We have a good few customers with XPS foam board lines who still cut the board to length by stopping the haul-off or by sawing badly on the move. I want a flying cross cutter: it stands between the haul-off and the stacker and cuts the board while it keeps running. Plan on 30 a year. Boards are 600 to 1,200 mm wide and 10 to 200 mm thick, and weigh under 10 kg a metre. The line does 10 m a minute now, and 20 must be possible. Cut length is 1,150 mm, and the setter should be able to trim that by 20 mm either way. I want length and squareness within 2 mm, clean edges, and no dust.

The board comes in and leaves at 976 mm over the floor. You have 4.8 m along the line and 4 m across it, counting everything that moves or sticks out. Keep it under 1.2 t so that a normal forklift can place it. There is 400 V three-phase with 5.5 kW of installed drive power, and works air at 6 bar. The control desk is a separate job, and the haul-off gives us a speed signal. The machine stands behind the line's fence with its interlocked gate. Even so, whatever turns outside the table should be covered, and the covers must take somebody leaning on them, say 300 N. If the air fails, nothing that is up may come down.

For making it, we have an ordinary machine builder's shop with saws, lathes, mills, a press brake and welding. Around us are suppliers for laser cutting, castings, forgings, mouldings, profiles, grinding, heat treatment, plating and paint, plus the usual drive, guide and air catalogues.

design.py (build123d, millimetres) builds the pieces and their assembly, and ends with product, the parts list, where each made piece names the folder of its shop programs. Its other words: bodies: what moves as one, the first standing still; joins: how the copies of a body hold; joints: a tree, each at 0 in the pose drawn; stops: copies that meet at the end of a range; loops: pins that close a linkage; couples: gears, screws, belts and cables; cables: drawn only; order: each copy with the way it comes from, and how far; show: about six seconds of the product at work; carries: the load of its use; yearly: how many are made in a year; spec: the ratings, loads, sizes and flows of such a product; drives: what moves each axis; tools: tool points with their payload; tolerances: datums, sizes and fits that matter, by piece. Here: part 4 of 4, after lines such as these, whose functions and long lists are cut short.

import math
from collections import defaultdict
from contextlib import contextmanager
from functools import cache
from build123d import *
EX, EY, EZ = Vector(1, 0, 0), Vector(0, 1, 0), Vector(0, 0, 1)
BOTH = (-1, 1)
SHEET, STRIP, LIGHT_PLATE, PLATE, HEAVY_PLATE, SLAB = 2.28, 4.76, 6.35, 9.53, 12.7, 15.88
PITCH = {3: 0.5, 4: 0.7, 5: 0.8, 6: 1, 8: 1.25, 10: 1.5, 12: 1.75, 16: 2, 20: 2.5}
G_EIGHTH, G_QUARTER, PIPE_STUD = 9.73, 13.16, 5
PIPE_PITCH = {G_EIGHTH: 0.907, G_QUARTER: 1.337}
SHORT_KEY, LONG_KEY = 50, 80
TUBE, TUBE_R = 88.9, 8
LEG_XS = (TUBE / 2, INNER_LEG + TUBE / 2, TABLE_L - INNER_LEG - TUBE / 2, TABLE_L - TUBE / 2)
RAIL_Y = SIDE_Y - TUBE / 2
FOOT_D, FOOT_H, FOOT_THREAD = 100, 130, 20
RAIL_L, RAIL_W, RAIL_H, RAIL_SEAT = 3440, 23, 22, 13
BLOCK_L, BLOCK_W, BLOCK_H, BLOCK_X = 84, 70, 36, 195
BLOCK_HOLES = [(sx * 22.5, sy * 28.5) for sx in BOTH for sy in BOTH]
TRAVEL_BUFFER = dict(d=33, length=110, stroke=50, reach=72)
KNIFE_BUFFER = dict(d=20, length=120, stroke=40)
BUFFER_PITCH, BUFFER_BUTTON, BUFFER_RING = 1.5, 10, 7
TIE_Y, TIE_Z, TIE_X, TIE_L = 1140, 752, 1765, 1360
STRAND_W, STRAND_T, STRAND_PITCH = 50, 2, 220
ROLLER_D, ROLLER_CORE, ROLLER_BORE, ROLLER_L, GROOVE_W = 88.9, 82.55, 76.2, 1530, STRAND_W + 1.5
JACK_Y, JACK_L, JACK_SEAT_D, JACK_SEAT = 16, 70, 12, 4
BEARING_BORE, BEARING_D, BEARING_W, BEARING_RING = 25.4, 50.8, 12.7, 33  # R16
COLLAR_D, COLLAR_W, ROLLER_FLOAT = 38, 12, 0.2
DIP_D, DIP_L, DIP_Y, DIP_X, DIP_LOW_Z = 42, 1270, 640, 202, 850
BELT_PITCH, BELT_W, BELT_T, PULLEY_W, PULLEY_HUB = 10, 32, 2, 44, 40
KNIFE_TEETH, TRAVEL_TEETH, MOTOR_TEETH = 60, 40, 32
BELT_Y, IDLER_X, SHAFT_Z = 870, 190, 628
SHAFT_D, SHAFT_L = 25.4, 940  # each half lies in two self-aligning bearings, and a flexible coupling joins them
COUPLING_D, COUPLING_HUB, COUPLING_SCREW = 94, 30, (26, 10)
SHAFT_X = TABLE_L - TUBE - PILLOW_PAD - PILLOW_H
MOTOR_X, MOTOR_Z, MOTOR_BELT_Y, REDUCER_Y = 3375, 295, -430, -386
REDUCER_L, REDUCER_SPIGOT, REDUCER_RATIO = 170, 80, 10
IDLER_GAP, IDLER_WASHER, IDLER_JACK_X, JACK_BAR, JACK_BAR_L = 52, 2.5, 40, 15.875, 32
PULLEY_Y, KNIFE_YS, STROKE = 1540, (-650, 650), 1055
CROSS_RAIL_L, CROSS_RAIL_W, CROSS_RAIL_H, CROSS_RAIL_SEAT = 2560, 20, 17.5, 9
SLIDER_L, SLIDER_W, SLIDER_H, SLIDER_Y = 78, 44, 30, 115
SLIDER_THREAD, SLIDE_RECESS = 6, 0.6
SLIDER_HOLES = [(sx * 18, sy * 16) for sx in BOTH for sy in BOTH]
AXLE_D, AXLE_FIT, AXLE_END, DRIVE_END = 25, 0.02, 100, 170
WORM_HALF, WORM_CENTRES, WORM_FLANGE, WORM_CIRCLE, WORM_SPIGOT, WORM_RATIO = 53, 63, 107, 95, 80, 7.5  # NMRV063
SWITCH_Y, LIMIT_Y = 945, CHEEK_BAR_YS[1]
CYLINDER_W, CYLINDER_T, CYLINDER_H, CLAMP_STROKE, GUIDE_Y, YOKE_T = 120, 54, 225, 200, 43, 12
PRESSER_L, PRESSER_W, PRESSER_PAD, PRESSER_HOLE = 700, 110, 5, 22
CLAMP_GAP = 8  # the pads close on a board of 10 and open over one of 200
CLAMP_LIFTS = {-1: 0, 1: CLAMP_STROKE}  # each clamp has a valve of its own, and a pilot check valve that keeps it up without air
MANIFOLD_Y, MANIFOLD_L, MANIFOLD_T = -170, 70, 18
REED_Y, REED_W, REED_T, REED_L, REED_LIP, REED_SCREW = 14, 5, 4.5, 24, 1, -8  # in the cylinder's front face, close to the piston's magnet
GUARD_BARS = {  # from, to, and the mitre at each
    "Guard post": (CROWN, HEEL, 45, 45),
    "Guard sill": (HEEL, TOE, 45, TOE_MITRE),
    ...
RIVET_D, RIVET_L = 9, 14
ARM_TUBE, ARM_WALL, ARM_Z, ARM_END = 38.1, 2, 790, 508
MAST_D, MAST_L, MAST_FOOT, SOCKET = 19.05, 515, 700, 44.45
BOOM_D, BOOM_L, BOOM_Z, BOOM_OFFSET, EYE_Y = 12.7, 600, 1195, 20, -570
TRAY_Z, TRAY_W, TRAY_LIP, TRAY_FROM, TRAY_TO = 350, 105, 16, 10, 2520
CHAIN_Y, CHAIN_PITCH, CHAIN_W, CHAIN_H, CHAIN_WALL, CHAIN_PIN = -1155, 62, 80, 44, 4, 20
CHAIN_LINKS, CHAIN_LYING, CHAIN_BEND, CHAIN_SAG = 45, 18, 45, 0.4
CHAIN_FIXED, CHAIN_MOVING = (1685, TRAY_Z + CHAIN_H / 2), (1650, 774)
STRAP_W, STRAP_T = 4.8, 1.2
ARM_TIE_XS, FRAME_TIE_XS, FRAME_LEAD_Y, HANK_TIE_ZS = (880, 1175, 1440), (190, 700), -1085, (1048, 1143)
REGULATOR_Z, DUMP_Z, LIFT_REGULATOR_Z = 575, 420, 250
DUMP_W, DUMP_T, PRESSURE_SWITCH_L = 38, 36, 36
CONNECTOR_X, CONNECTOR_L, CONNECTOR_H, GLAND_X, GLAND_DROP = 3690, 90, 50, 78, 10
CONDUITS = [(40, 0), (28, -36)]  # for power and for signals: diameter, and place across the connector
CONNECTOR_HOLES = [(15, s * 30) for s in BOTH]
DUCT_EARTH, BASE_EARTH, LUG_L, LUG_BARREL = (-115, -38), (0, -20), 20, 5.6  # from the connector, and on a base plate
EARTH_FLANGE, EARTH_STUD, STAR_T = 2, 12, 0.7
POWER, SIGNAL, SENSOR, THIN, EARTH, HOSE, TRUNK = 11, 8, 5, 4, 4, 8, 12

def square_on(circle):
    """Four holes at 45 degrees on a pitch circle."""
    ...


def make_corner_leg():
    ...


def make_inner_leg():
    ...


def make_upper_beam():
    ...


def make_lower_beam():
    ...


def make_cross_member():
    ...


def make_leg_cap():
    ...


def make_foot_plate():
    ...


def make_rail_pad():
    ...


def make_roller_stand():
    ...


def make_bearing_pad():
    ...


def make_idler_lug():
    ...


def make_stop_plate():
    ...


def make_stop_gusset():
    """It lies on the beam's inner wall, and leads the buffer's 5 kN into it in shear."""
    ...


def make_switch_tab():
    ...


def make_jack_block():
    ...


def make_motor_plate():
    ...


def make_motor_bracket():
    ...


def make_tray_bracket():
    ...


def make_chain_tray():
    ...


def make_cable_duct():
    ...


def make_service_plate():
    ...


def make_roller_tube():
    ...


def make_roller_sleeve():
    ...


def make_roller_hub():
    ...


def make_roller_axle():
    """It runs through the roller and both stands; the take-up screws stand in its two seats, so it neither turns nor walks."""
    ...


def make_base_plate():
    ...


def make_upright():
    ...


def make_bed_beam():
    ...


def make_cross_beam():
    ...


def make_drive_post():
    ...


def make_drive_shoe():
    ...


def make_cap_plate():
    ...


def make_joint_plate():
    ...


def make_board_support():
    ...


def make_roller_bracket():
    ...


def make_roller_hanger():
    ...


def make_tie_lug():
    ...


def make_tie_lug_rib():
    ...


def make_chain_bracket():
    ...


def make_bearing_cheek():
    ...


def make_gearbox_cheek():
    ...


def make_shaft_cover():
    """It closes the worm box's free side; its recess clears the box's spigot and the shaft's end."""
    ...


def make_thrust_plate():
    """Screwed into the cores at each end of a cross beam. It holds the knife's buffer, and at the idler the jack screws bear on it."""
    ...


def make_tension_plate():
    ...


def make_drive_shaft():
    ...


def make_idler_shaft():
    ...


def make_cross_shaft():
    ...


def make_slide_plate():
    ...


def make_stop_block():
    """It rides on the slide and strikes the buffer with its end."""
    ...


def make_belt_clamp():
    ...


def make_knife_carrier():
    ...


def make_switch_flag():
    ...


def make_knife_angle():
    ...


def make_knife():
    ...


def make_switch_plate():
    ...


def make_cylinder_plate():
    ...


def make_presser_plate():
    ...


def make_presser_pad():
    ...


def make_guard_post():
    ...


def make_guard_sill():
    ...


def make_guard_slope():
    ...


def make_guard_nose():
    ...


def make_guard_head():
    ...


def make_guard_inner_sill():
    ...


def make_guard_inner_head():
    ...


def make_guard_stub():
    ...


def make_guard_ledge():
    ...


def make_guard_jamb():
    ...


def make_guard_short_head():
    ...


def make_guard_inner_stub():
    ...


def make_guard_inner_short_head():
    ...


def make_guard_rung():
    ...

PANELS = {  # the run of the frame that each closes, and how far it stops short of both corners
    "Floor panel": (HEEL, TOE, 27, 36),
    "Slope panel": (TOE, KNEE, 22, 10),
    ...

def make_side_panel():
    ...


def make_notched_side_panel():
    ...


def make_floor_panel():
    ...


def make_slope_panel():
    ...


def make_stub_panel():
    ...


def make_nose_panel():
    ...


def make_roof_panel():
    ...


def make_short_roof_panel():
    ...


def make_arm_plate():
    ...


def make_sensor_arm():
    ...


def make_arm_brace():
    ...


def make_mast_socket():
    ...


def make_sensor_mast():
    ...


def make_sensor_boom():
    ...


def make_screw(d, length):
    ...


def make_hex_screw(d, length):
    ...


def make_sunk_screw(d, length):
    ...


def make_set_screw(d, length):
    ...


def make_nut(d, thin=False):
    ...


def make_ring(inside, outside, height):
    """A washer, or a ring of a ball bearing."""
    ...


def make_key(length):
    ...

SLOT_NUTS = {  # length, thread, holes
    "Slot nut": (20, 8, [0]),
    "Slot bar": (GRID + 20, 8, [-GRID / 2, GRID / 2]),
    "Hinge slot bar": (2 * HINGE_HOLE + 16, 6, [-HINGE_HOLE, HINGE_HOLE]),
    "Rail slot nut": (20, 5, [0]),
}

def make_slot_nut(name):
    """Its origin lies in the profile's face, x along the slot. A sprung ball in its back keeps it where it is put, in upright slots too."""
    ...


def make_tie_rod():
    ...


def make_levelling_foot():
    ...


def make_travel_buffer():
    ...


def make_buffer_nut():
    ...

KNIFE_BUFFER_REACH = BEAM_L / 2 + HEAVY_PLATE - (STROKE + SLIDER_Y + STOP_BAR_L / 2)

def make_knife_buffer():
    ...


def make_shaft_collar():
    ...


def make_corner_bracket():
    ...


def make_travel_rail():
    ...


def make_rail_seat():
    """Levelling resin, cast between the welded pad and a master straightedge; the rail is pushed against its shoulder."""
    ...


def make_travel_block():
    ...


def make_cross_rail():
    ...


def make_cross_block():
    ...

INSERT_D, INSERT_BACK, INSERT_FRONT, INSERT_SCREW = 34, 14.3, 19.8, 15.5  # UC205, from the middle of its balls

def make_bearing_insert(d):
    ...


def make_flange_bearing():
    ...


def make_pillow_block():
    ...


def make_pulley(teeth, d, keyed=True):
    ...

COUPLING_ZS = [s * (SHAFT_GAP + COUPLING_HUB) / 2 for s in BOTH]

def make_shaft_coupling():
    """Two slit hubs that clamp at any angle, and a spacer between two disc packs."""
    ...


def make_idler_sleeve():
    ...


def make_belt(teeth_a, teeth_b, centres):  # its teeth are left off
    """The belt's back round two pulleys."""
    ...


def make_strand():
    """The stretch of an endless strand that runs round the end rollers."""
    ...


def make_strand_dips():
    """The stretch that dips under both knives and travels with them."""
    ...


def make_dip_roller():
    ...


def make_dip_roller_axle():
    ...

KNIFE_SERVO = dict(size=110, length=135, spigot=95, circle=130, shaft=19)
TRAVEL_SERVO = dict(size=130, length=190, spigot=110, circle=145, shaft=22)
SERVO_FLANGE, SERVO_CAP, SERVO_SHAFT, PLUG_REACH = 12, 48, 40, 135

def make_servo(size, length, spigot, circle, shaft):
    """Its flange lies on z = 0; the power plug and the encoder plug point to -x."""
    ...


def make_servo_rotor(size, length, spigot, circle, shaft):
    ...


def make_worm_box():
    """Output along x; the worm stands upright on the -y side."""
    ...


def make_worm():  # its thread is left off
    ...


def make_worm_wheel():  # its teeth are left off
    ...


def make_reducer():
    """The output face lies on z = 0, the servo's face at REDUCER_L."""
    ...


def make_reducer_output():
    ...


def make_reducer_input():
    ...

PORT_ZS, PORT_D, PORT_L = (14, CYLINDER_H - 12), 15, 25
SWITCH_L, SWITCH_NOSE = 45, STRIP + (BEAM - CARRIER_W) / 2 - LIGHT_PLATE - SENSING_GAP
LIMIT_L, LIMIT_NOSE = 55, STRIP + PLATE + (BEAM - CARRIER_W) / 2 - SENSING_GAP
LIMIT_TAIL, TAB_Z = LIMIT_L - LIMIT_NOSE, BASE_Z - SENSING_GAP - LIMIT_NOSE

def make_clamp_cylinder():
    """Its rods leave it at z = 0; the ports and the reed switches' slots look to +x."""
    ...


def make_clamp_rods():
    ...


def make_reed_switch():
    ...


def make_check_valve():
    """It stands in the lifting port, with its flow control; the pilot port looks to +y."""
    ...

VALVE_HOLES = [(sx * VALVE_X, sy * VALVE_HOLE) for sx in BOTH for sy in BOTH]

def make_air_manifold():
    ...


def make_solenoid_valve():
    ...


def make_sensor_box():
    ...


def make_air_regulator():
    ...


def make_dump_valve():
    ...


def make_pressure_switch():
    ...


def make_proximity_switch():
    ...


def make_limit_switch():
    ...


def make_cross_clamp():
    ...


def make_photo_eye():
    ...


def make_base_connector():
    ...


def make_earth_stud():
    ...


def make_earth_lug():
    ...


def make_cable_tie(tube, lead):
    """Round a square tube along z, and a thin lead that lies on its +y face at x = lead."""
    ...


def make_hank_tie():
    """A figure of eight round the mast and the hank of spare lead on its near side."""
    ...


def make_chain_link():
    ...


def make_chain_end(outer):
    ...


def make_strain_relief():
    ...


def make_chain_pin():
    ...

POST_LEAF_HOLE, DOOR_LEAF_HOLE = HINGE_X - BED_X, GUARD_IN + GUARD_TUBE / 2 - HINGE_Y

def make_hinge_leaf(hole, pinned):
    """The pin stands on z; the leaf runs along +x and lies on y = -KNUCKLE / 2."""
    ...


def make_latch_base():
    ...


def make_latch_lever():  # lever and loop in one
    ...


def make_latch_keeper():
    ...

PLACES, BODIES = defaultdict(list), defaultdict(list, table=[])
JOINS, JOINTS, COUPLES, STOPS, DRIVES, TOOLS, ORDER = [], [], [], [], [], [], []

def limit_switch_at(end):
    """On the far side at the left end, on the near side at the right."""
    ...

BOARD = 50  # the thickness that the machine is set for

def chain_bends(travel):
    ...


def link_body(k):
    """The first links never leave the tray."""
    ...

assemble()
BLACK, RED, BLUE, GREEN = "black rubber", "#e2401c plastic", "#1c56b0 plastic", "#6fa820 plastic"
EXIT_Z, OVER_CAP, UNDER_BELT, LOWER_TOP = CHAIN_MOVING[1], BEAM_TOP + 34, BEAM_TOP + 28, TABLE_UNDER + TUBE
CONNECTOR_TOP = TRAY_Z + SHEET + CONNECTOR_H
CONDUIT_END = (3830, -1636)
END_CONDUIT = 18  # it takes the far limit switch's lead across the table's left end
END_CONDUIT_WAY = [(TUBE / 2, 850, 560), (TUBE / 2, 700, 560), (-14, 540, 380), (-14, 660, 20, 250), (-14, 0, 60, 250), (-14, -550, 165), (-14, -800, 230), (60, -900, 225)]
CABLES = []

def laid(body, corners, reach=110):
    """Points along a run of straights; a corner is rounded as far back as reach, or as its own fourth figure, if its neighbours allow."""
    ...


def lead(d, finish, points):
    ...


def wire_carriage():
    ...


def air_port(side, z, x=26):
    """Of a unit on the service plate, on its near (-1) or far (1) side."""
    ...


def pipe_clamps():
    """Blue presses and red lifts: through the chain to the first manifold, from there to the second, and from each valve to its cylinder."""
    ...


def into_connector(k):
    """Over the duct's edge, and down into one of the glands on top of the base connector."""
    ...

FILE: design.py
def wire_table():
    for k, (d, rise, reach) in enumerate(((POWER, -30, PLUG_REACH), (SIGNAL, SERVO_CAP / 2, PLUG_REACH - 15))):
        y, x, z = REDUCER_Y + REDUCER_L + TRAVEL_SERVO["length"] + rise, LEG_XS[3] + 14 * k, LOWER_TOP + d / 2 + 1
        lead(d, BLACK, laid("table", [(MOTOR_X, y, MOTOR_Z + reach), (MOTOR_X, y, 500), (x - 90, y, 500), (x, y - 120, z), (x, -950, z), (3470 + 30 * k, -1020, z + 20),
                                      (3500 + 20 * k, -1085, CONNECTOR_TOP + 25), *into_connector(k)]))
    left, right = (limit_switch_at(end) - EZ * LIMIT_TAIL for end in BOTH)
    lead(SENSOR, BLACK, laid("table", [right, (right.X, right.Y, 480), (3470, -1085, CONNECTOR_TOP + 25), *into_connector(2)]))
    lead(END_CONDUIT, BLACK, laid("table", END_CONDUIT_WAY))
    lead(SENSOR, BLACK, laid("table", [left, (left.X, left.Y, 560), (left.X - 160, RAIL_Y - 30, 566), (2 * TUBE, RAIL_Y - 30, 566), (TUBE / 2, 900, 560), *END_CONDUIT_WAY[1:-1],
                                       (TUBE + 20, -960, LOWER_TOP + 10, 25), (TUBE + 20, FRAME_LEAD_Y, LOWER_TOP + 3, 30),
                                       (1110, FRAME_LEAD_Y, LOWER_TOP + 3), (1120, -1088, TRAY_Z + 22), (1160, -1111, TRAY_Z + 14), (1260, -1111, TRAY_Z + 8), (3500, -1111, TRAY_Z + 8),
                                       (3580, -1120, TRAY_Z + 8), (CONNECTOR_X - CONNECTOR_L / 2, -1120, TRAY_Z + 8)]))
    y, z = CHAIN_Y + DUCT_EARTH[1], TRAY_Z + SHEET + EARTH_FLANGE + LUG_BARREL / 2
    lead(EARTH, GREEN, laid("table", [(CONNECTOR_X - CONNECTOR_L / 2, y, z), (CONNECTOR_X + DUCT_EARTH[0] + LUG_L, y, z)]))
    for plug, z in ((air_port(0, DUMP_Z - 50, DUMP_T), DUMP_Z - 50), (air_port(0, DUMP_Z, DUMP_T + PRESSURE_SWITCH_L), CONNECTOR_TOP - 12)):
        lead(SENSOR, BLACK, laid("table", [plug, plug + EX * 25, (plug.X + 25, -1120, z), (CONNECTOR_X + CONNECTOR_L / 2, -1120, z)]))
    gland = Vector(CONNECTOR_X + GLAND_X, CHAIN_Y, TRAY_Z + SHEET - GLAND_DROP)
    for d, y in CONDUITS:  # they end on the floor
        end, z = CONDUIT_END[1] - y, d / 2
        lead(d, BLACK, laid("table", [gland + EY * y, (gland.X, gland.Y + y, 90), (3470 - y, y - 1220, z), (3470 - y, end, z), (CONDUIT_END[0], end, z)], reach=220))


wire_carriage()
pipe_clamps()
wire_table()


if __name__ == "__main__":
    lower_beam = make_lower_beam()
    inner_leg = make_inner_leg()
    upper_beam = make_upper_beam()
    corner_leg = make_corner_leg()
    leg_cap = make_leg_cap()
    foot_plate = make_foot_plate()
    rail_pad = make_rail_pad()
    cross_member = make_cross_member()
    roller_stand = make_roller_stand()
    idler_lug = make_idler_lug()
    jack_block = make_jack_block()
    stop_gusset = make_stop_gusset()
    stop_plate = make_stop_plate()
    switch_tab = make_switch_tab()
    bearing_pad = make_bearing_pad()
    motor_plate = make_motor_plate()
    service_plate = make_service_plate()
    tray_bracket = make_tray_bracket()
    chain_tray = make_chain_tray()
    cable_duct = make_cable_duct()
    earth_stud = make_earth_stud()
    nut_m20 = make_nut(20)
    levelling_foot = make_levelling_foot()
    rail_seat = make_rail_seat()
    travel_rail = make_travel_rail()
    screw_m6x25 = make_screw(6, 25)
    travel_block = make_travel_block()
    travel_buffer = make_travel_buffer()
    buffer_nut = make_buffer_nut()
    limit_switch = make_limit_switch()
    shaft_coupling = make_shaft_coupling()
    cross_shaft = make_cross_shaft()
    key_8x7x50 = make_key(50)
    set_screw_m8x12 = make_set_screw(8, 12)
    travel_pulley = make_pulley(TRAVEL_TEETH, SHAFT_D)
    pillow_block = make_pillow_block()
    pillow_block_insert = make_bearing_insert(SHAFT_D)
    set_screw_m6x6 = make_set_screw(6, 6)
    washer_m10 = make_ring(10.5, 20, 2)
    screw_m10x35 = make_screw(10, 35)
    motor_bracket = make_motor_bracket()
    reducer = make_reducer()
    reducer_output = make_reducer_output()
    reducer_input = make_reducer_input()
    screw_m8x25 = make_screw(8, 25)
    travel_servo = make_servo(**TRAVEL_SERVO)
    travel_servo_rotor = make_servo_rotor(**TRAVEL_SERVO)
    motor_pulley = make_pulley(MOTOR_TEETH, AXLE_D)
    heavy_washer = make_ring(10.5, 25, 4)

    motor_belt = make_belt(MOTOR_TEETH, TRAVEL_TEETH, math.hypot(SHAFT_X - MOTOR_X, SHAFT_Z - MOTOR_Z))
    idler_pulley = make_pulley(TRAVEL_TEETH, AXLE_D, keyed=False)
    idler_sleeve = make_idler_sleeve()
    hardened_washer = make_ring(13, 24, IDLER_WASHER)
    screw_m12x90 = make_screw(12, 90)
    nut_m12 = make_nut(12)
    hex_screw_m8x55 = make_hex_screw(8, 55)
    travel_belt = make_belt(TRAVEL_TEETH, TRAVEL_TEETH, SHAFT_X - IDLER_X)
    base_plate = make_base_plate()
    upright = make_upright()
    screw_m12x30 = make_screw(12, 30)
    bed_beam = make_bed_beam()
    board_support = make_board_support()
    slot_nut = make_slot_nut("Slot nut")
    screw_m8x16 = make_screw(8, 16)
    joint_plate = make_joint_plate()
    slot_bar = make_slot_nut("Slot bar")
    screw_m8x20 = make_screw(8, 20)
    corner_bracket_piece = make_corner_bracket()
    roller_bracket = make_roller_bracket()
    roller_hanger = make_roller_hanger()
    dip_roller = make_dip_roller()
    dip_roller_axle = make_dip_roller_axle()
    drive_shoe = make_drive_shoe()
    drive_post = make_drive_post()
    belt_clamp_piece = make_belt_clamp()
    hex_screw_m6x20 = make_hex_screw(6, 20)
    tie_lug = make_tie_lug()
    tie_lug_rib = make_tie_lug_rib()
    tie_rod = make_tie_rod()
    roller_tube = make_roller_tube()
    roller_sleeve = make_roller_sleeve()
    sunk_screw_m3x8 = make_sunk_screw(3, 8)
    roller_hub = make_roller_hub()
    roller_bearing_outer_ring = make_ring(BEARING_RING + 0.06, BEARING_D, BEARING_W)
    roller_bearing_inner_ring = make_ring(BEARING_BORE, BEARING_RING, BEARING_W)
    shaft_collar = make_shaft_collar()
    roller_axle = make_roller_axle()
    thin_nut_m8 = make_nut(8, thin=True)
    hex_screw_m8x70 = make_hex_screw(8, JACK_L)
    strand = make_strand()
    strand_dips = make_strand_dips()
    cross_beam = make_cross_beam()
    cross_rail = make_cross_rail()
    rail_slot_nut = make_slot_nut("Rail slot nut")
    screw_m5x20 = make_screw(5, 20)
    slide_plate = make_slide_plate()
    cross_block = make_cross_block()
    sunk_screw_m5x14 = make_sunk_screw(5, 14)
    knife_carrier = make_knife_carrier()
    switch_flag = make_switch_flag()
    stop_block = make_stop_block()
    sunk_screw_m8x50 = make_sunk_screw(8, 50)
    knife_angle = make_knife_angle()
    screw_m6x16 = make_screw(6, 16)
    knife = make_knife()
    nut_m8 = make_nut(8)
    knife_buffer = make_knife_buffer()
    cap_plate = make_cap_plate()
    switch_plate = make_switch_plate()
    proximity_switch = make_proximity_switch()
    sensor_box = make_sensor_box()
    cylinder_plate = make_cylinder_plate()
    clamp_cylinder = make_clamp_cylinder()
    clamp_rods = make_clamp_rods()
    check_valve = make_check_valve()
    reed_switch = make_reed_switch()
    set_screw_m3x5 = make_set_screw(3, 5)
    presser_plate = make_presser_plate()
    sunk_screw_m8x20 = make_sunk_screw(8, 20)
    presser_pad = make_presser_pad()
    screw_m8x55 = make_screw(8, 55)
    air_manifold = make_air_manifold()
    screw_m4x35 = make_screw(4, 35)
    gearbox_cheek = make_gearbox_cheek()
    worm_box = make_worm_box()
    worm_wheel = make_worm_wheel()
    worm = make_worm()
    drive_shaft = make_drive_shaft()
    shaft_cover = make_shaft_cover()
    key_8x7x80 = make_key(80)
    knife_pulley = make_pulley(KNIFE_TEETH, AXLE_D)
    bearing_cheek = make_bearing_cheek()
    flange_bearing = make_flange_bearing()
    flange_bearing_insert = make_bearing_insert(AXLE_D)
    screw_m10x25 = make_screw(10, 25)
    knife_servo = make_servo(**KNIFE_SERVO)
    knife_servo_rotor = make_servo_rotor(**KNIFE_SERVO)
    thrust_plate = make_thrust_plate()
    tension_plate = make_tension_plate()
    hex_screw_m12x55 = make_hex_screw(12, 55)
    idler_shaft = make_idler_shaft()
    knife_belt = make_belt(KNIFE_TEETH, KNIFE_TEETH, 2 * PULLEY_Y)
    arm_plate = make_arm_plate()
    sensor_arm = make_sensor_arm()
    arm_brace = make_arm_brace()
    mast_socket = make_mast_socket()
    sensor_mast = make_sensor_mast()
    cross_clamp = make_cross_clamp()
    sensor_boom = make_sensor_boom()
    photo_eye = make_photo_eye()
    chain_bracket = make_chain_bracket()
    chain_fixed_end = make_chain_end(outer=False)
    chain_link = make_chain_link()
    chain_moving_end = make_chain_end(outer=True)
    chain_pin = make_chain_pin()
    screw_m6x12 = make_screw(6, 12)
    nut_m6 = make_nut(6)
    strain_relief = make_strain_relief()
    base_connector = make_base_connector()
    earth_lug = make_earth_lug()
    serrated_washer = make_ring(6.4, 11, STAR_T)
    air_regulator = make_air_regulator()
    dump_valve = make_dump_valve()
    pressure_switch = make_pressure_switch()
    solenoid_valve = make_solenoid_valve()
    short_cable_tie = make_cable_tie(ARM_TUBE, 0)
    long_cable_tie = make_cable_tie(TUBE, FRAME_LEAD_Y + RAIL_Y)
    hank_tie = make_hank_tie()
    washer_m8 = make_ring(8.4, 16, 1.6)
    hex_screw_m8x20 = make_hex_screw(8, 20)
    hinge_post_leaf = make_hinge_leaf(POST_LEAF_HOLE, pinned=True)
    hinge_door_leaf = make_hinge_leaf(DOOR_LEAF_HOLE, pinned=False)
    hinge_slot_bar = make_slot_nut("Hinge slot bar")
    sunk_screw_m6x16 = make_sunk_screw(6, 16)
    guard_post = make_guard_post()
    guard_sill = make_guard_sill()
    guard_slope = make_guard_slope()
    guard_stub = make_guard_stub()
    guard_ledge = make_guard_ledge()
    guard_jamb = make_guard_jamb()
    guard_short_head = make_guard_short_head()
    notched_side_panel = make_notched_side_panel()
    guard_rung = make_guard_rung()
    guard_inner_sill = make_guard_inner_sill()
    guard_inner_stub = make_guard_inner_stub()
    guard_inner_short_head = make_guard_inner_short_head()
    floor_panel = make_floor_panel()
    slope_panel = make_slope_panel()
    stub_panel = make_stub_panel()
    short_roof_panel = make_short_roof_panel()
    rivet_nut = make_ring(6, RIVET_D, RIVET_L)
    guard_nose = make_guard_nose()
    guard_head = make_guard_head()
    side_panel = make_side_panel()
    guard_inner_head = make_guard_inner_head()
    nose_panel = make_nose_panel()
    roof_panel = make_roof_panel()
    latch_keeper = make_latch_keeper()
    latch_base = make_latch_base()
    latch_lever = make_latch_lever()
    assembly = Compound(children=[
        *[place * lower_beam for place in PLACES["Lower beam"]],  # Lower beam
        *[place * inner_leg for place in PLACES["Inner leg"]],  # Inner leg
        *[place * upper_beam for place in PLACES["Upper beam"]],  # Upper beam
        *[place * corner_leg for place in PLACES["Corner leg"]],  # Corner leg
        *[place * leg_cap for place in PLACES["Leg cap"]],  # Leg cap
        *[place * foot_plate for place in PLACES["Foot plate"]],  # Foot plate
        *[place * rail_pad for place in PLACES["Rail pad"]],  # Rail pad
        *[place * cross_member for place in PLACES["Cross member"]],  # Cross member
        *[place * roller_stand for place in PLACES["Roller stand"]],  # Roller stand
        *[place * idler_lug for place in PLACES["Idler lug"]],  # Idler lug
        *[place * jack_block for place in PLACES["Jack block"]],  # Jack block
        *[place * stop_gusset for place in PLACES["Stop gusset"]],  # Stop gusset
        *[place * stop_plate for place in PLACES["Stop plate"]],  # Stop plate
        *[place * switch_tab for place in PLACES["Switch tab"]],  # Switch tab
        *[place * bearing_pad for place in PLACES["Bearing pad"]],  # Bearing pad
        *[place * motor_plate for place in PLACES["Motor plate"]],  # Motor plate
        *[place * service_plate for place in PLACES["Service plate"]],  # Service plate
        *[place * tray_bracket for place in PLACES["Tray bracket"]],  # Tray bracket
        *[place * chain_tray for place in PLACES["Chain tray"]],  # Chain tray
        *[place * cable_duct for place in PLACES["Cable duct"]],  # Cable duct
        *[place * earth_stud for place in PLACES["Earth stud"]],  # Earth stud
        *[place * nut_m20 for place in PLACES["Nut M20"]],  # Nut M20
        *[place * levelling_foot for place in PLACES["Levelling foot"]],  # Levelling foot
        *[place * rail_seat for place in PLACES["Rail seat"]],  # Rail seat
        *[place * travel_rail for place in PLACES["Travel rail"]],  # Travel rail
        *[place * screw_m6x25 for place in PLACES["Screw M6x25, thread lock"]],  # Screw M6x25, thread lock
        *[place * travel_block for place in PLACES["Travel block"]],  # Travel block
        *[place * travel_buffer for place in PLACES["Travel buffer"]],  # Travel buffer
        *[place * buffer_nut for place in PLACES["Buffer nut"]],  # Buffer nut
        *[place * limit_switch for place in PLACES["Limit switch"]],  # Limit switch
        *[place * shaft_coupling for place in PLACES["Shaft coupling"]],  # Shaft coupling
        *[place * cross_shaft for place in PLACES["Cross shaft"]],  # Cross shaft
        *[place * key_8x7x50 for place in PLACES["Key 8x7x50"]],  # Key 8x7x50
        *[place * set_screw_m8x12 for place in PLACES["Set screw M8x12, thread lock"]],  # Set screw M8x12, thread lock
        *[place * travel_pulley for place in PLACES["Travel pulley"]],  # Travel pulley
        *[place * pillow_block for place in PLACES["Pillow block"]],  # Pillow block
        *[place * pillow_block_insert for place in PLACES["Pillow block insert"]],  # Pillow block insert
        *[place * set_screw_m6x6 for place in PLACES["Set screw M6x6, thread lock"]],  # Set screw M6x6, thread lock
        *[place * washer_m10 for place in PLACES["Washer M10"]],  # Washer M10
        *[place * screw_m10x35 for place in PLACES["Screw M10x35"]],  # Screw M10x35
        *[place * motor_bracket for place in PLACES["Motor bracket"]],  # Motor bracket
        *[place * reducer for place in PLACES["Reducer"]],  # Reducer
        *[place * reducer_output for place in PLACES["Reducer output"]],  # Reducer output
        *[place * reducer_input for place in PLACES["Reducer input"]],  # Reducer input
        *[place * screw_m8x25 for place in PLACES["Screw M8x25, thread lock"]],  # Screw M8x25, thread lock
        *[place * travel_servo for place in PLACES["Travel servo"]],  # Travel servo
        *[place * travel_servo_rotor for place in PLACES["Travel servo rotor"]],  # Travel servo rotor
        *[place * motor_pulley for place in PLACES["Motor pulley"]],  # Motor pulley
        *[place * heavy_washer for place in PLACES["Heavy washer"]],  # Heavy washer
        *[place * motor_belt for place in PLACES["Motor belt"]],  # Motor belt
        *[place * idler_pulley for place in PLACES["Idler pulley"]],  # Idler pulley
        *[place * idler_sleeve for place in PLACES["Idler sleeve"]],  # Idler sleeve
        *[place * hardened_washer for place in PLACES["Hardened washer"]],  # Hardened washer
        *[place * screw_m12x90 for place in PLACES["Screw M12x90"]],  # Screw M12x90
        *[place * nut_m12 for place in PLACES["Nut M12"]],  # Nut M12
        *[place * hex_screw_m8x55 for place in PLACES["Hex screw M8x55, thread lock"]],  # Hex screw M8x55, thread lock
        *[place * travel_belt for place in PLACES["Travel belt"]],  # Travel belt
        *[place * base_plate for place in PLACES["Base plate"]],  # Base plate
        *[place * upright for place in PLACES["Upright"]],  # Upright
        *[place * screw_m12x30 for place in PLACES["Screw M12x30"]],  # Screw M12x30
        *[place * bed_beam for place in PLACES["Bed beam"]],  # Bed beam
        *[place * board_support for place in PLACES["Board support"]],  # Board support
        *[place * slot_nut for place in PLACES["Slot nut"]],  # Slot nut
        *[place * screw_m8x16 for place in PLACES["Screw M8x16, thread lock"]],  # Screw M8x16, thread lock
        *[place * joint_plate for place in PLACES["Joint plate"]],  # Joint plate
        *[place * slot_bar for place in PLACES["Slot bar"]],  # Slot bar
        *[place * screw_m8x20 for place in PLACES["Screw M8x20"]],  # Screw M8x20
        *[place * corner_bracket_piece for place in PLACES["Corner bracket"]],  # Corner bracket
        *[place * roller_bracket for place in PLACES["Roller bracket"]],  # Roller bracket
        *[place * roller_hanger for place in PLACES["Roller hanger"]],  # Roller hanger
        *[place * dip_roller for place in PLACES["Dip roller"]],  # Dip roller
        *[place * dip_roller_axle for place in PLACES["Dip roller axle"]],  # Dip roller axle
        *[place * drive_shoe for place in PLACES["Drive shoe"]],  # Drive shoe
        *[place * drive_post for place in PLACES["Drive post"]],  # Drive post
        *[place * belt_clamp_piece for place in PLACES["Belt clamp"]],  # Belt clamp
        *[place * hex_screw_m6x20 for place in PLACES["Hex screw M6x20, thread lock"]],  # Hex screw M6x20, thread lock
        *[place * tie_lug for place in PLACES["Tie lug"]],  # Tie lug
        *[place * tie_lug_rib for place in PLACES["Tie lug rib"]],  # Tie lug rib
        *[place * tie_rod for place in PLACES["Tie rod"]],  # Tie rod
        *[place * roller_tube for place in PLACES["Roller tube"]],  # Roller tube
        *[place * roller_sleeve for place in PLACES["Roller sleeve"]],  # Roller sleeve
        *[place * sunk_screw_m3x8 for place in PLACES["Sunk screw M3x8, thread lock"]],  # Sunk screw M3x8, thread lock
        *[place * roller_hub for place in PLACES["Roller hub"]],  # Roller hub
        *[place * roller_bearing_outer_ring for place in PLACES["Roller bearing outer ring"]],  # Roller bearing outer ring
        *[place * roller_bearing_inner_ring for place in PLACES["Roller bearing inner ring"]],  # Roller bearing inner ring
        *[place * shaft_collar for place in PLACES["Shaft collar"]],  # Shaft collar
        *[place * roller_axle for place in PLACES["Roller axle"]],  # Roller axle
        *[place * thin_nut_m8 for place in PLACES["Thin nut M8"]],  # Thin nut M8
        *[place * hex_screw_m8x70 for place in PLACES["Hex screw M8x70"]],  # Hex screw M8x70
        *[place * strand for place in PLACES["Strand"]],  # Strand
        *[place * strand_dips for place in PLACES["Strand dips"]],  # Strand dips
        *[place * cross_beam for place in PLACES["Cross beam"]],  # Cross beam
        *[place * cross_rail for place in PLACES["Cross rail"]],  # Cross rail
        *[place * rail_slot_nut for place in PLACES["Rail slot nut"]],  # Rail slot nut
        *[place * screw_m5x20 for place in PLACES["Screw M5x20"]],  # Screw M5x20
        *[place * slide_plate for place in PLACES["Slide plate"]],  # Slide plate
        *[place * cross_block for place in PLACES["Cross block"]],  # Cross block
        *[place * sunk_screw_m5x14 for place in PLACES["Sunk screw M5x14, thread lock"]],  # Sunk screw M5x14, thread lock
        *[place * knife_carrier for place in PLACES["Knife carrier"]],  # Knife carrier
        *[place * switch_flag for place in PLACES["Switch flag"]],  # Switch flag
        *[place * stop_block for place in PLACES["Stop block"]],  # Stop block
        *[place * sunk_screw_m8x50 for place in PLACES["Sunk screw M8x50, thread lock"]],  # Sunk screw M8x50, thread lock
        *[place * knife_angle for place in PLACES["Knife angle"]],  # Knife angle
        *[place * screw_m6x16 for place in PLACES["Screw M6x16, thread lock"]],  # Screw M6x16, thread lock
        *[place * knife for place in PLACES["Knife"]],  # Knife
        *[place * nut_m8 for place in PLACES["Nut M8"]],  # Nut M8
        *[place * knife_buffer for place in PLACES["Knife buffer"]],  # Knife buffer
        *[place * cap_plate for place in PLACES["Cap plate"]],  # Cap plate
        *[place * switch_plate for place in PLACES["Switch plate"]],  # Switch plate
        *[place * proximity_switch for place in PLACES["Proximity switch"]],  # Proximity switch
        *[place * sensor_box for place in PLACES["Sensor box"]],  # Sensor box
        *[place * cylinder_plate for place in PLACES["Cylinder plate"]],  # Cylinder plate
        *[place * clamp_cylinder for place in PLACES["Clamp cylinder"]],  # Clamp cylinder
        *[place * clamp_rods for place in PLACES["Clamp rods"]],  # Clamp rods
        *[place * check_valve for place in PLACES["Check valve"]],  # Check valve
        *[place * reed_switch for place in PLACES["Reed switch"]],  # Reed switch
        *[place * set_screw_m3x5 for place in PLACES["Set screw M3x5"]],  # Set screw M3x5
        *[place * presser_plate for place in PLACES["Presser plate"]],  # Presser plate
        *[place * sunk_screw_m8x20 for place in PLACES["Sunk screw M8x20, thread lock"]],  # Sunk screw M8x20, thread lock
        *[place * presser_pad for place in PLACES["Presser pad"]],  # Presser pad
        *[place * screw_m8x55 for place in PLACES["Screw M8x55"]],  # Screw M8x55
        *[place * air_manifold for place in PLACES["Air manifold"]],  # Air manifold
        *[place * screw_m4x35 for place in PLACES["Screw M4x35"]],  # Screw M4x35
        *[place * gearbox_cheek for place in PLACES["Gearbox cheek"]],  # Gearbox cheek
        *[place * worm_box for place in PLACES["Worm box"]],  # Worm box
        *[place * worm_wheel for place in PLACES["Worm wheel"]],  # Worm wheel
        *[place * worm for place in PLACES["Worm"]],  # Worm
        *[place * drive_shaft for place in PLACES["Drive shaft"]],  # Drive shaft
        *[place * shaft_cover for place in PLACES["Shaft cover"]],  # Shaft cover
        *[place * key_8x7x80 for place in PLACES["Key 8x7x80"]],  # Key 8x7x80
        *[place * knife_pulley for place in PLACES["Knife pulley"]],  # Knife pulley
        *[place * bearing_cheek for place in PLACES["Bearing cheek"]],  # Bearing cheek
        *[place * flange_bearing for place in PLACES["Flange bearing"]],  # Flange bearing
        *[place * flange_bearing_insert for place in PLACES["Flange bearing insert"]],  # Flange bearing insert
        *[place * screw_m10x25 for place in PLACES["Screw M10x25"]],  # Screw M10x25
        *[place * knife_servo for place in PLACES["Knife servo"]],  # Knife servo
        *[place * knife_servo_rotor for place in PLACES["Knife servo rotor"]],  # Knife servo rotor
        *[place * thrust_plate for place in PLACES["Thrust plate"]],  # Thrust plate
        *[place * tension_plate for place in PLACES["Tension plate"]],  # Tension plate
        *[place * hex_screw_m12x55 for place in PLACES["Hex screw M12x55, thread lock"]],  # Hex screw M12x55, thread lock
        *[place * idler_shaft for place in PLACES["Idler shaft"]],  # Idler shaft
        *[place * knife_belt for place in PLACES["Knife belt"]],  # Knife belt
        *[place * arm_plate for place in PLACES["Arm plate"]],  # Arm plate
        *[place * sensor_arm for place in PLACES["Sensor arm"]],  # Sensor arm
        *[place * arm_brace for place in PLACES["Arm brace"]],  # Arm brace
        *[place * mast_socket for place in PLACES["Mast socket"]],  # Mast socket
        *[place * sensor_mast for place in PLACES["Sensor mast"]],  # Sensor mast
        *[place * cross_clamp for place in PLACES["Cross clamp"]],  # Cross clamp
        *[place * sensor_boom for place in PLACES["Sensor boom"]],  # Sensor boom
        *[place * photo_eye for place in PLACES["Photo eye"]],  # Photo eye
        *[place * chain_bracket for place in PLACES["Chain bracket"]],  # Chain bracket
        *[place * chain_fixed_end for place in PLACES["Chain fixed end"]],  # Chain fixed end
        *[place * chain_link for place in PLACES["Chain link"]],  # Chain link
        *[place * chain_moving_end for place in PLACES["Chain moving end"]],  # Chain moving end
        *[place * chain_pin for place in PLACES["Chain pin"]],  # Chain pin
        *[place * screw_m6x12 for place in PLACES["Screw M6x12"]],  # Screw M6x12
        *[place * nut_m6 for place in PLACES["Nut M6"]],  # Nut M6
        *[place * strain_relief for place in PLACES["Strain relief"]],  # Strain relief
        *[place * base_connector for place in PLACES["Base connector"]],  # Base connector
        *[place * earth_lug for place in PLACES["Earth lug"]],  # Earth lug
        *[place * serrated_washer for place in PLACES["Serrated washer"]],  # Serrated washer
        *[place * air_regulator for place in PLACES["Air regulator"]],  # Air regulator
        *[place * dump_valve for place in PLACES["Dump valve"]],  # Dump valve
        *[place * pressure_switch for place in PLACES["Pressure switch"]],  # Pressure switch
        *[place * solenoid_valve for place in PLACES["Solenoid valve"]],  # Solenoid valve
        *[place * short_cable_tie for place in PLACES["Short cable tie"]],  # Short cable tie
        *[place * long_cable_tie for place in PLACES["Long cable tie"]],  # Long cable tie
        *[place * hank_tie for place in PLACES["Hank tie"]],  # Hank tie
        *[place * washer_m8 for place in PLACES["Washer M8"]],  # Washer M8
        *[place * hex_screw_m8x20 for place in PLACES["Hex screw M8x20"]],  # Hex screw M8x20
        *[place * hinge_post_leaf for place in PLACES["Hinge post leaf"]],  # Hinge post leaf
        *[place * hinge_door_leaf for place in PLACES["Hinge door leaf"]],  # Hinge door leaf
        *[place * hinge_slot_bar for place in PLACES["Hinge slot bar"]],  # Hinge slot bar
        *[place * sunk_screw_m6x16 for place in PLACES["Sunk screw M6x16"]],  # Sunk screw M6x16
        *[place * guard_post for place in PLACES["Guard post"]],  # Guard post
        *[place * guard_sill for place in PLACES["Guard sill"]],  # Guard sill
        *[place * guard_slope for place in PLACES["Guard slope"]],  # Guard slope
        *[place * guard_stub for place in PLACES["Guard stub"]],  # Guard stub
        *[place * guard_ledge for place in PLACES["Guard ledge"]],  # Guard ledge
        *[place * guard_jamb for place in PLACES["Guard jamb"]],  # Guard jamb
        *[place * guard_short_head for place in PLACES["Guard short head"]],  # Guard short head
        *[place * notched_side_panel for place in PLACES["Notched side panel"]],  # Notched side panel
        *[place * guard_rung for place in PLACES["Guard rung"]],  # Guard rung
        *[place * guard_inner_sill for place in PLACES["Guard inner sill"]],  # Guard inner sill
        *[place * guard_inner_stub for place in PLACES["Guard inner stub"]],  # Guard inner stub
        *[place * guard_inner_short_head for place in PLACES["Guard inner short head"]],  # Guard inner short head
        *[place * floor_panel for place in PLACES["Floor panel"]],  # Floor panel
        *[place * slope_panel for place in PLACES["Slope panel"]],  # Slope panel
        *[place * stub_panel for place in PLACES["Stub panel"]],  # Stub panel
        *[place * short_roof_panel for place in PLACES["Short roof panel"]],  # Short roof panel
        *[place * rivet_nut for place in PLACES["Rivet nut"]],  # Rivet nut
        *[place * guard_nose for place in PLACES["Guard nose"]],  # Guard nose
        *[place * guard_head for place in PLACES["Guard head"]],  # Guard head
        *[place * side_panel for place in PLACES["Side panel"]],  # Side panel
        *[place * guard_inner_head for place in PLACES["Guard inner head"]],  # Guard inner head
        *[place * nose_panel for place in PLACES["Nose panel"]],  # Nose panel
        *[place * roof_panel for place in PLACES["Roof panel"]],  # Roof panel
        *[place * latch_keeper for place in PLACES["Latch keeper"]],  # Latch keeper
        *[place * latch_base for place in PLACES["Latch base"]],  # Latch base
        *[place * latch_lever for place in PLACES["Latch lever"]],  # Latch lever
    ])


# ================================================================ product

WHITE, YELLOW, ZINC = "#dcdde0 paint", "#e9a50a paint", "zinc steel"
STEEL, ALLOY, PROFILE = "mild steel S235", "aluminium 6061-T6", "aluminium 6063-T6"


def made(material, finish, *names):
    return {name: {"folder": name.lower().replace(" ", "_"), "material": material, "finish": finish} for name in names}


def bought(name, material, finish, grams=None, threads=()):
    return {"bought": name, "material": material, "finish": finish, **({"grams": grams} if grams else {}), **({"threads": list(threads)} if threads else {})}


def thread(d, start, end, male=False, pitch=None):
    return {"male": male, "d": d, "pitch": pitch or PITCH[d], "from": start, "to": end}


def tapped(d, points, z0, z1):
    return [thread(d, (x, y, z0), (x, y, z1)) for x, y in points]


def timing_pulley(teeth, d, grams):
    return bought(f"timing pulley AT10, {teeth} teeth for a 32 belt, flanged, bore {d} with keyway", ALLOY, "black paint", grams, [thread(8, (0, 28, PULLEY_HUB - 8), (0, d / 2, PULLEY_HUB - 8))])


def shock_absorber(joules, grams, d, length, stroke, reach):
    front = reach - BUFFER_BUTTON - stroke
    return bought(f"hydraulic shock absorber M{d} x {BUFFER_PITCH}, stroke {stroke}, {joules} J, with lock nut", "steel C45", "blackened steel", grams,
                  [thread(d, (0, 0, front), (0, 0, front - length), True, BUFFER_PITCH)])


def pipe_thread(d, start, end, male=False):
    return [thread(d, start, end, male, PIPE_PITCH[d])]


def insert(name, d):
    return bought(name, "bearing steel 100Cr6", "steel", 200, [thread(6, (INSERT_D / 2, 0, INSERT_SCREW), (d / 2, 0, INSERT_SCREW))])


STANDARDS = {"Screw": "ISO4762", "Hex screw": "ISO4017", "Sunk screw": "ISO10642", "Set screw": "ISO4026", "Nut": "ISO4032", "Thin nut": "ISO4035", "Washer": "ISO7089"}
KNIFE_MOTOR = "AC servo motor, 110 flange, 400 V 2 kW 6.4 N m 3000 rpm, 17-bit absolute encoder, with plugs"
TRAVEL_MOTOR = "AC servo motor, 130 flange, 400 V 1.5 kW 7.2 N m 2000 rpm, 17-bit absolute encoder, with plugs"
WORM_GEARBOX = "worm gearbox NMRV063, 7.5:1, hollow output 25, servo flange 110"
PLANETARY = "planetary reducer, size 120, 10:1, keyed output 25"
CYLINDER = "guided air cylinder, bore 40, stroke 200, 6 bar, with cushions and flow controls"
CHAIN = "cable drag chain 35 x 63, pitch 62, R 80, with end brackets"
STRAND = "endless flat conveyor belt 50 x 2, elastic TPU, width +0/-1"
DIP_ROLLER = "heavy conveyor roller 42 x 3 x 1270 on ball bearings, 1600 N, axle 12 tapped M8"
IDLER = "idler pulley AT10, 40 teeth for a 32 belt, on two ball bearings"
HINGE = "butt hinge 50 for profile doors"
LATCH = "weld-on toggle latch with safety catch"
ROLLER_BEARING = "sealed ball bearing R16-2RS, 25.4 x 50.8 x 12.7"

PIECES = {
    **made(STEEL, WHITE, "Corner leg", "Inner leg", "Upper beam", "Lower beam", "Cross member", "Leg cap", "Foot plate", "Rail pad", "Roller stand", "Bearing pad", "Idler lug", "Jack block",
           "Stop plate", "Stop gusset", "Switch tab", "Motor plate", "Motor bracket", "Tray bracket", "Chain tray", "Cable duct", "Service plate", "Arm plate", "Sensor arm", "Arm brace", "Mast socket"),
    **made(STEEL, YELLOW, *GUARD_BARS, "Guard rung", "Side panel", "Notched side panel", *PANELS),
    **made(STEEL, ZINC, "Base plate", "Drive shoe", "Roller bracket", "Roller hanger", "Tie lug", "Tie lug rib", "Chain bracket", "Bearing cheek", "Gearbox cheek",
           "Thrust plate", "Tension plate", "Switch plate", "Switch flag", "Cylinder plate"),
    **made(PROFILE, "aluminium", "Upright", "Bed beam", "Cross beam", "Drive post", "Knife angle", "Roller tube", "Roller sleeve"),
    **made("aluminium 5052-H32", "aluminium", "Board support"),
    **made(ALLOY, "aluminium", "Roller hub", "Shaft cover", "Cap plate", "Joint plate", "Slide plate", "Knife carrier", "Stop block", "Belt clamp", "Presser plate", "Sensor mast", "Sensor boom"),
    **made("steel C45", "steel", "Roller axle", "Drive shaft", "Idler shaft", "Cross shaft"),
    **made("tool steel O1", "steel", "Knife"),
    **made("rubber NR", "#d8dcd4 rubber", "Presser pad"),
    **{name: {"bought": f"{STANDARDS[kind]} {size}", "finish": "blackened steel" if kind.endswith("crew") else ZINC}
       for name in PLACES for kind, _, size in [name.split(",")[0].rpartition(" ")] if kind in STANDARDS},
    **{name: bought(f"T-slot nut with spring ball, slot 10, {length:g} long, {len(xs)} x M{d}", STEEL, ZINC, threads=tapped(d, [(x, 0) for x in xs], -1, -12)) for name, (length, d, xs) in SLOT_NUTS.items()},
    **{f"Key 8x7x{length}": bought(f"parallel key DIN 6885 A 8 x 7 x {length}", "steel C45", "steel") for length in (SHORT_KEY, LONG_KEY)},
    "Rivet nut": bought("knurled rivet nut M6, flush head", "cold-heading steel C10C", ZINC, threads=tapped(6, [(0, 0)], 0, RIVET_L)),
    "Tie rod": {"bought": f"ROD M20x{TIE_L}", "finish": ZINC},
    "Levelling foot": bought(f"levelling foot M{FOOT_THREAD}, pad {FOOT_D}", STEEL, "chrome", 600, [thread(FOOT_THREAD, (0, 0, FOOT_H), (0, 0, 34), True)]),
    "Travel buffer": shock_absorber(330, 540, **TRAVEL_BUFFER),
    "Knife buffer": shock_absorber(125, 230, **KNIFE_BUFFER, reach=KNIFE_BUFFER_REACH),
    "Buffer nut": bought("lock nut M33 x 1.5 for a shock absorber", "steel C45", "blackened steel", threads=[thread(TRAVEL_BUFFER["d"], (0, 0, 0), (0, 0, BUFFER_RING), pitch=BUFFER_PITCH)]),
    "Rail seat": bought("steel-filled epoxy levelling resin, cast in place", "resin", "dark grey plastic", 760),
    "Heavy washer": bought("heavy washer DIN 7349 10.5 x 25 x 4", "steel C45", ZINC),
    "Hardened washer": {"bought": "ISO7089 M12", "finish": ZINC},  # class 300 HV
    "Serrated washer": bought("serrated lock washer DIN 6798 A 6.4", "spring steel", ZINC),
    "Earth stud": bought("flanged earthing weld stud M6 x 12", "stainless steel 304", "stainless steel", threads=[thread(6, (0, 0, EARTH_FLANGE + EARTH_STUD), (0, 0, EARTH_FLANGE), True)]),
    "Shaft collar": bought("shaft collar, bore 25.4, with a face for a bearing's inner ring", "steel C45", "blackened steel",
                           threads=[thread(6, (0, COLLAR_D / 2, COLLAR_W / 2), (0, BEARING_BORE / 2, COLLAR_W / 2))]),
    "Corner bracket": bought("die-cast corner bracket 70 for 45 profile", "aluminium A380", "aluminium"),
    "Travel rail": bought(f"profile rail HGR25 x {RAIL_L}", "bearing steel 100Cr6", "blackened steel", 11000),
    "Travel block": bought("profile rail block HGW25CC with double wipers", "bearing steel 100Cr6", "blackened steel", 590, tapped(8, BLOCK_HOLES, BLOCK_H, BLOCK_H - 15)),
    "Cross rail": bought(f"profile rail HGR20 x {CROSS_RAIL_L}", "bearing steel 100Cr6", "blackened steel", 5240),
    "Cross block": bought("profile rail block HGH20CA with double wipers", "bearing steel 100Cr6", "steel", 300, tapped(5, SLIDER_HOLES, SLIDER_H, SLIDER_H - SLIDER_THREAD)),
    "Pillow block": bought("pillow block ball bearing UCP205-16", "cast iron", "dark grey paint", 600),
    "Pillow block insert": insert("pillow block ball bearing UCP205-16", SHAFT_D),
    "Flange bearing": bought("flange ball bearing UCF205", "cast iron", "#25303a paint", 600),
    "Flange bearing insert": insert("flange ball bearing UCF205", AXLE_D),
    "Roller bearing outer ring": bought(ROLLER_BEARING, "bearing steel 100Cr6", "steel", 70),
    "Roller bearing inner ring": bought(ROLLER_BEARING, "bearing steel 100Cr6", "steel", 30),
    "Knife pulley": timing_pulley(KNIFE_TEETH, AXLE_D, 3300),
    "Travel pulley": timing_pulley(TRAVEL_TEETH, SHAFT_D, 1480),
    "Motor pulley": timing_pulley(MOTOR_TEETH, AXLE_D, 960),
    "Shaft coupling": bought("double disc coupling 94, 180 N m, clamping hubs bore 25.4, drop-out spacer", "aluminium 7075-T6", "aluminium", 1500,
                             [thread(8, (COUPLING_SCREW[0], -1, z), (COUPLING_SCREW[0], -COUPLING_HUB, z)) for z in COUPLING_ZS]),
    "Idler pulley": bought(IDLER, ALLOY, "aluminium", 1350),
    "Idler sleeve": bought(IDLER, "bearing steel 100Cr6", "steel", 250),
    "Knife belt": bought("toothed belt AT10 x 32, steel cord, open length 6430", "TPU", "#b9b6ae plastic", 1200),
    "Travel belt": bought("toothed belt AT10 x 32, steel cord, open length 7090", "TPU", "#b9b6ae plastic", 1350),
    "Motor belt": bought("toothed belt AT10 x 32, steel cord, 1100 endless", "TPU", "#9b9892 plastic", 220),
    "Strand": bought(STRAND, "TPU", "#869b96 plastic"),
    "Strand dips": bought(STRAND, "TPU", "#869b96 plastic"),
    "Dip roller": bought(DIP_ROLLER, STEEL, ZINC, 3700),
    "Dip roller axle": bought(DIP_ROLLER, STEEL, "steel", 1130, [thread(8, (0, 0, s * DIP_Y), (0, 0, s * (DIP_Y - 15))) for s in BOTH]),
    "Knife servo": bought(KNIFE_MOTOR, ALLOY, "#1d1d20 paint", 4900),
    "Knife servo rotor": bought(KNIFE_MOTOR, "steel C45", "steel", 1800),
    "Travel servo": bought(TRAVEL_MOTOR, ALLOY, "#1d1d20 paint", 6300),
    "Travel servo rotor": bought(TRAVEL_MOTOR, "steel C45", "steel", 2500),
    "Worm box": bought(WORM_GEARBOX, "aluminium A380", "#35629b paint", 3700,
                       [thread(8, (s * WORM_HALF, u, v), (s * (WORM_HALF - 14), u, v)) for s in BOTH for u, v in square_on(WORM_CIRCLE)]
                       + tapped(8, [(u, v - WORM_CENTRES) for u, v in square_on(KNIFE_SERVO["circle"])], WORM_FLANGE, WORM_FLANGE - 14)),
    "Worm": bought(WORM_GEARBOX, "case-hardening steel 16MnCr5", "steel", 800),
    "Worm wheel": bought(WORM_GEARBOX, "phosphor bronze", "steel", 1700),
    "Reducer": bought(PLANETARY, "steel C45", "#414d55 paint", 5500, tapped(8, square_on(130), 0, 18) + tapped(8, square_on(TRAVEL_SERVO["circle"]), REDUCER_L, REDUCER_L - 18)),
    "Reducer output": bought(PLANETARY, "alloy steel 42CrMo4", "steel", 2000),
    "Reducer input": bought(PLANETARY, "alloy steel 42CrMo4", "steel", 700),
    "Clamp cylinder": bought(CYLINDER, PROFILE, "aluminium", 2900, pipe_thread(G_EIGHTH, (CYLINDER_T / 2, 0, PORT_ZS[0]), (CYLINDER_T / 2 - PIPE_STUD - 1, 0, PORT_ZS[0]))),
    "Clamp rods": bought(CYLINDER, "steel C45", "chrome", 2000, tapped(8, [(0, s * PRESSER_HOLE) for s in BOTH], 0, YOKE_T)),
    "Reed switch": bought("reed switch for a cylinder's T-slot, 24 V, with M8 plug", "PA6-GF30", "black plastic", threads=[thread(3, (0, -REED_T / 2, REED_SCREW), (0, REED_T / 2, REED_SCREW))]),
    "Check valve": bought("pilot-operated check valve G1/8 with flow control and manual release", "brass C360", "chrome", 40, pipe_thread(G_EIGHTH, (0, 0, 0), (0, 0, -PIPE_STUD), True)),
    "Air manifold": bought("air manifold for two valves, two supply channels, with silencer and push-in fittings for 12 tube", ALLOY, "aluminium", 280, tapped(4, VALVE_HOLES, MANIFOLD_T, MANIFOLD_T - 11)),
    "Dump valve": bought("3/2 soft-start and dump solenoid valve G1/4, 24 V 3 W, monitored, lockable, with bracket", "aluminium A380", "black plastic", 420, pipe_thread(G_QUARTER, (0, 0, DUMP_T), (0, 0, DUMP_T - 2 * PIPE_STUD - 1))),
    "Pressure switch": bought("pressure switch G1/4, 1 to 10 bar, 24 V", "brass C360", "chrome", 70, pipe_thread(G_QUARTER, (0, 0, 0), (0, 0, -2 * PIPE_STUD), True)),
    "Sensor box": bought("passive distribution box for sensors and valves, ten M8 sockets, 24 V 4 A", "PBT-GF30", "black plastic", 150),
    "Air regulator": bought("air filter regulator G1/4 with gauge and bracket, 10 bar", "aluminium A380", "black plastic", 300),
    "Solenoid valve": bought("5/2 dual-pressure solenoid valve G1/8, 24 V 3 W, spring return, with push-in fittings for 8 tube", "aluminium A380", "black plastic", 150),
    "Proximity switch": bought("inductive proximity switch M12 x 45, 4 mm, 24 V PNP, with lock nut", "brass C360", "chrome", 30, [thread(12, (0, 0, 0), (0, 0, -SWITCH_NOSE), True, 1)]),
    "Limit switch": bought("inductive proximity switch M12 x 55, 4 mm on all metals, 24 V PNP, normally closed, with lock nut", "brass C360", "chrome", 35, [thread(12, (0, 0, 0), (0, 0, -LIMIT_NOSE), True, 1)]),
    "Cross clamp": bought("cross clamp for rods 19 and 12.7", ALLOY, "black paint", 110,
                          [thread(6, (20, 0, 0), (MAST_D / 2, 0, 0)), thread(6, (-BOOM_OFFSET - 16, 0, 0), (-BOOM_OFFSET - BOOM_D / 2, 0, 0))]),
    "Photo eye": bought("diffuse photoelectric sensor 24 V PNP, with rod mount", "PBT-GF30", "black plastic", 40, [thread(6, (-16, 0, 0), (-BOOM_D / 2, 0, 0))]),
    "Base connector": bought("heavy-duty modular connector, 500 V 25 A, keyed, with earth contact, air module and glands", "aluminium A380", "grey paint", 600, tapped(6, CONNECTOR_HOLES, 0, 12)),
    "Earth lug": bought("crimp ring terminal M6 for a 6 mm2 earth wire", "copper", "zinc steel"),
    "Strain relief": bought("split strain-relief insert for the drag chain's end bracket", "rubber NBR", "black rubber"),
    **{name: bought(CHAIN, "PA6-GF30", "black plastic") for name in ("Chain link", "Chain fixed end", "Chain moving end")},
    **{name: {**bought(f"cable tie {STRAP_W} x {length}", "PA6", "white plastic"), "flexible": True}
       for name, length in (("Short cable tie", 200), ("Long cable tie", 400), ("Hank tie", 250))},
    "Chain pin": bought(CHAIN, "PA6", "#f0b400 plastic"),

    "Hinge post leaf": bought(HINGE, "zinc", "black paint"),
    "Hinge door leaf": bought(HINGE, "zinc", "black paint"),
    "Latch base": bought(LATCH, "stainless steel 304", "stainless steel"),
    "Latch lever": bought(LATCH, "stainless steel 304", "stainless steel"),
    "Latch keeper": bought("weld-on keeper for a toggle latch", "stainless steel 304", "stainless steel"),
}

KNIVES, CLAMPS = ("knife 1", "knife 2"), [f"clamp {k}" for k in range(1, 5)]
PARKED, LINE_SPEED = SWITCH_Y, 10000 / 60
SELF_SETTING = (31, 37, 43)  # the links whose angles close the chain's loop


def knives_at(y):
    """The two knives cross in opposite ways."""
    return {name: way * y - y0 for name, way, y0 in zip(KNIVES, (1, -1), KNIFE_YS)}


def clamps_at(lift):
    return {name: lift - CLAMP_LIFTS[sx] for name, sx in zip(CLAMPS, BOTH * 2)}


def rollers_at(fed, travel):
    """The strands have run fed toward -x; they turn the end rollers, and the dip rollers as they slip past the carriage."""
    end, dip = (math.degrees(2 * run / (d + STRAND_T)) for run, d in ((fed, ROLLER_CORE), (fed + travel, DIP_D)))
    return {**{f"end roller {k}": -end for k in range(1, 5)}, **{f"dip roller {k}": way * dip for k, way in enumerate(BOTH * 4, 1)}}


def cycle(*moves):
    """A move is where the carriage goes and in how many seconds, then other axes and their first and last value."""
    start = clock = 0
    for end, seconds, *other in moves:
        axes, first, last = other or (None, 0, 0)
        stages = math.ceil(abs(end - start) / (CHAIN_PITCH / 2))
        for k in range(1, stages + 1):
            travel, clock = start + (end - start) * k / stages, clock + seconds / stages
            links = {link_body(i): round(chain_bends(travel)[i] - chain_bends(0)[i], 2) for i in range(CHAIN_LYING, CHAIN_LINKS) if i not in SELF_SETTING}
            yield {"move": {"travel": travel, **(axes(first + (last - first) * k / stages) if axes else {}), **rollers_at(LINE_SPEED * clock, travel), **links},
                   "seconds": seconds / stages, "steady": True}
        start = end


product = {
    "name": "Twin flying cross cutter gantry for a foam board line",
    "yearly": 30,
    "pieces": PIECES,
    "bodies": BODIES,
    "joins": JOINS,
    "joints": JOINTS,
    "stops": STOPS,
    "loops": [{"between": [link_body(CHAIN_LINKS - 1), "carriage"], "at": (CHAIN_MOVING[0], CHAIN_Y, CHAIN_MOVING[1]), "axis": EY}],
    "couples": COUPLES,
    "drives": DRIVES,
    "tools": TOOLS,
    # Supply and leads. The control desk is a cabinet of its own and is left out; its conduit plugs into the base connector.
    #   400 V three-phase, 12 A, from the desk's main switch, 16 A breaker, filter and contactor to its three servo drives, each with a braking resistor.
    #   24 V, 5 A, from the desk's power unit and a 2 A fuse, for the switches, 0.9 A in all. 5 V, 0.3 A, from each drive to its encoder.
    #   Air from the works main through the base connector, the filter regulator and the dump valve. In 12 tube to both manifolds: blue at 5 bar to press,
    #   and red, through the second regulator, at 2 bar to lift. From each clamp's own 5/2 valve to its cylinder in 0.7 m of 8 tube.
    #   Earth: one core in each motor lead, and a 6 mm2 wire each to a bare welded stud on the table and to a screw of its own on the carriage, under serrated washers.
    #   The board's length and speed come to the desk from the encoder of the line's haul-off, which is no part of this machine.
    #   Travel servo (4.5 A, 13.5 A peak): drive 1, lead 4 x 2.5 mm2; its encoder: drive 1, screened lead. Both run along the lower frame.
    #   Knife servos (5.5 A, 16.5 A peak): drives 2 and 3, leads 4 x 2.5 mm2; their encoders: screened leads. All four run through the chain.
    #   No axis has a brake: all lie level, and their shock absorbers take them from full speed.
    #   Each beam's sensor box has a lead 12 x 0.34 mm2 through the chain. Its two limit switches: that knife drive's limit inputs.
    #   Park switches, one at each end of each beam: inputs 3 to 6. Reed switches, down and up on each clamp: inputs 7 to 14. Clamp valves: outputs 1 to 4.
    #   The knives start only with air over 4 bar and their clamps down; the carriage returns only with both knives parked and all clamps up.
    #   The stop button on the desk opens a two-channel safety relay. The drives brake, and the clamps let the running board go, lifting with 170 N.
    #   After 1 s the torque is off and the air dumped; the check valves keep the clamps up. Only then does the fence's gate unlock.
    #   The guards cover only the beams' ends: the machine works behind the line's fence, whose gate is in the same safety circuit.
    "cables": CABLES,
    "order": ORDER,
    "show": [
        {"move": {**knives_at(-PARKED), **clamps_at(CLAMP_STROKE)}, "seconds": 0.7},  # knives parked, clamps up
        *cycle((170, 0.6),  # to the start of the stroke
               (90, 0.48, clamps_at, CLAMP_STROKE, BOARD - CLAMP_GAP),  # with the board at 10 m a minute, clamps down
               (-70, 0.96, knives_at, -PARKED, PARKED),  # the cut
               (-150, 0.48, clamps_at, BOARD - CLAMP_GAP, CLAMP_STROKE),  # release
               (0, 0.7)),  # return
        {"move": knives_at(KNIFE_YS[0]), "seconds": 1},
    ],
    "carries": [{"on": [f"Bed beam-{k}" for k in range(1, 5)], "newtons": 2800}],  # four clamps and the board
    "tolerances": {
        "Roller hub": {"general": "ISO 2768-mK", "features": [{"at": (0, 0, -BEARING_W / 2), "size": (-0.01, 0.01)}]},
    },
    "spec": {"grams": 910000, "volts": 400, "watts": 5500},
}
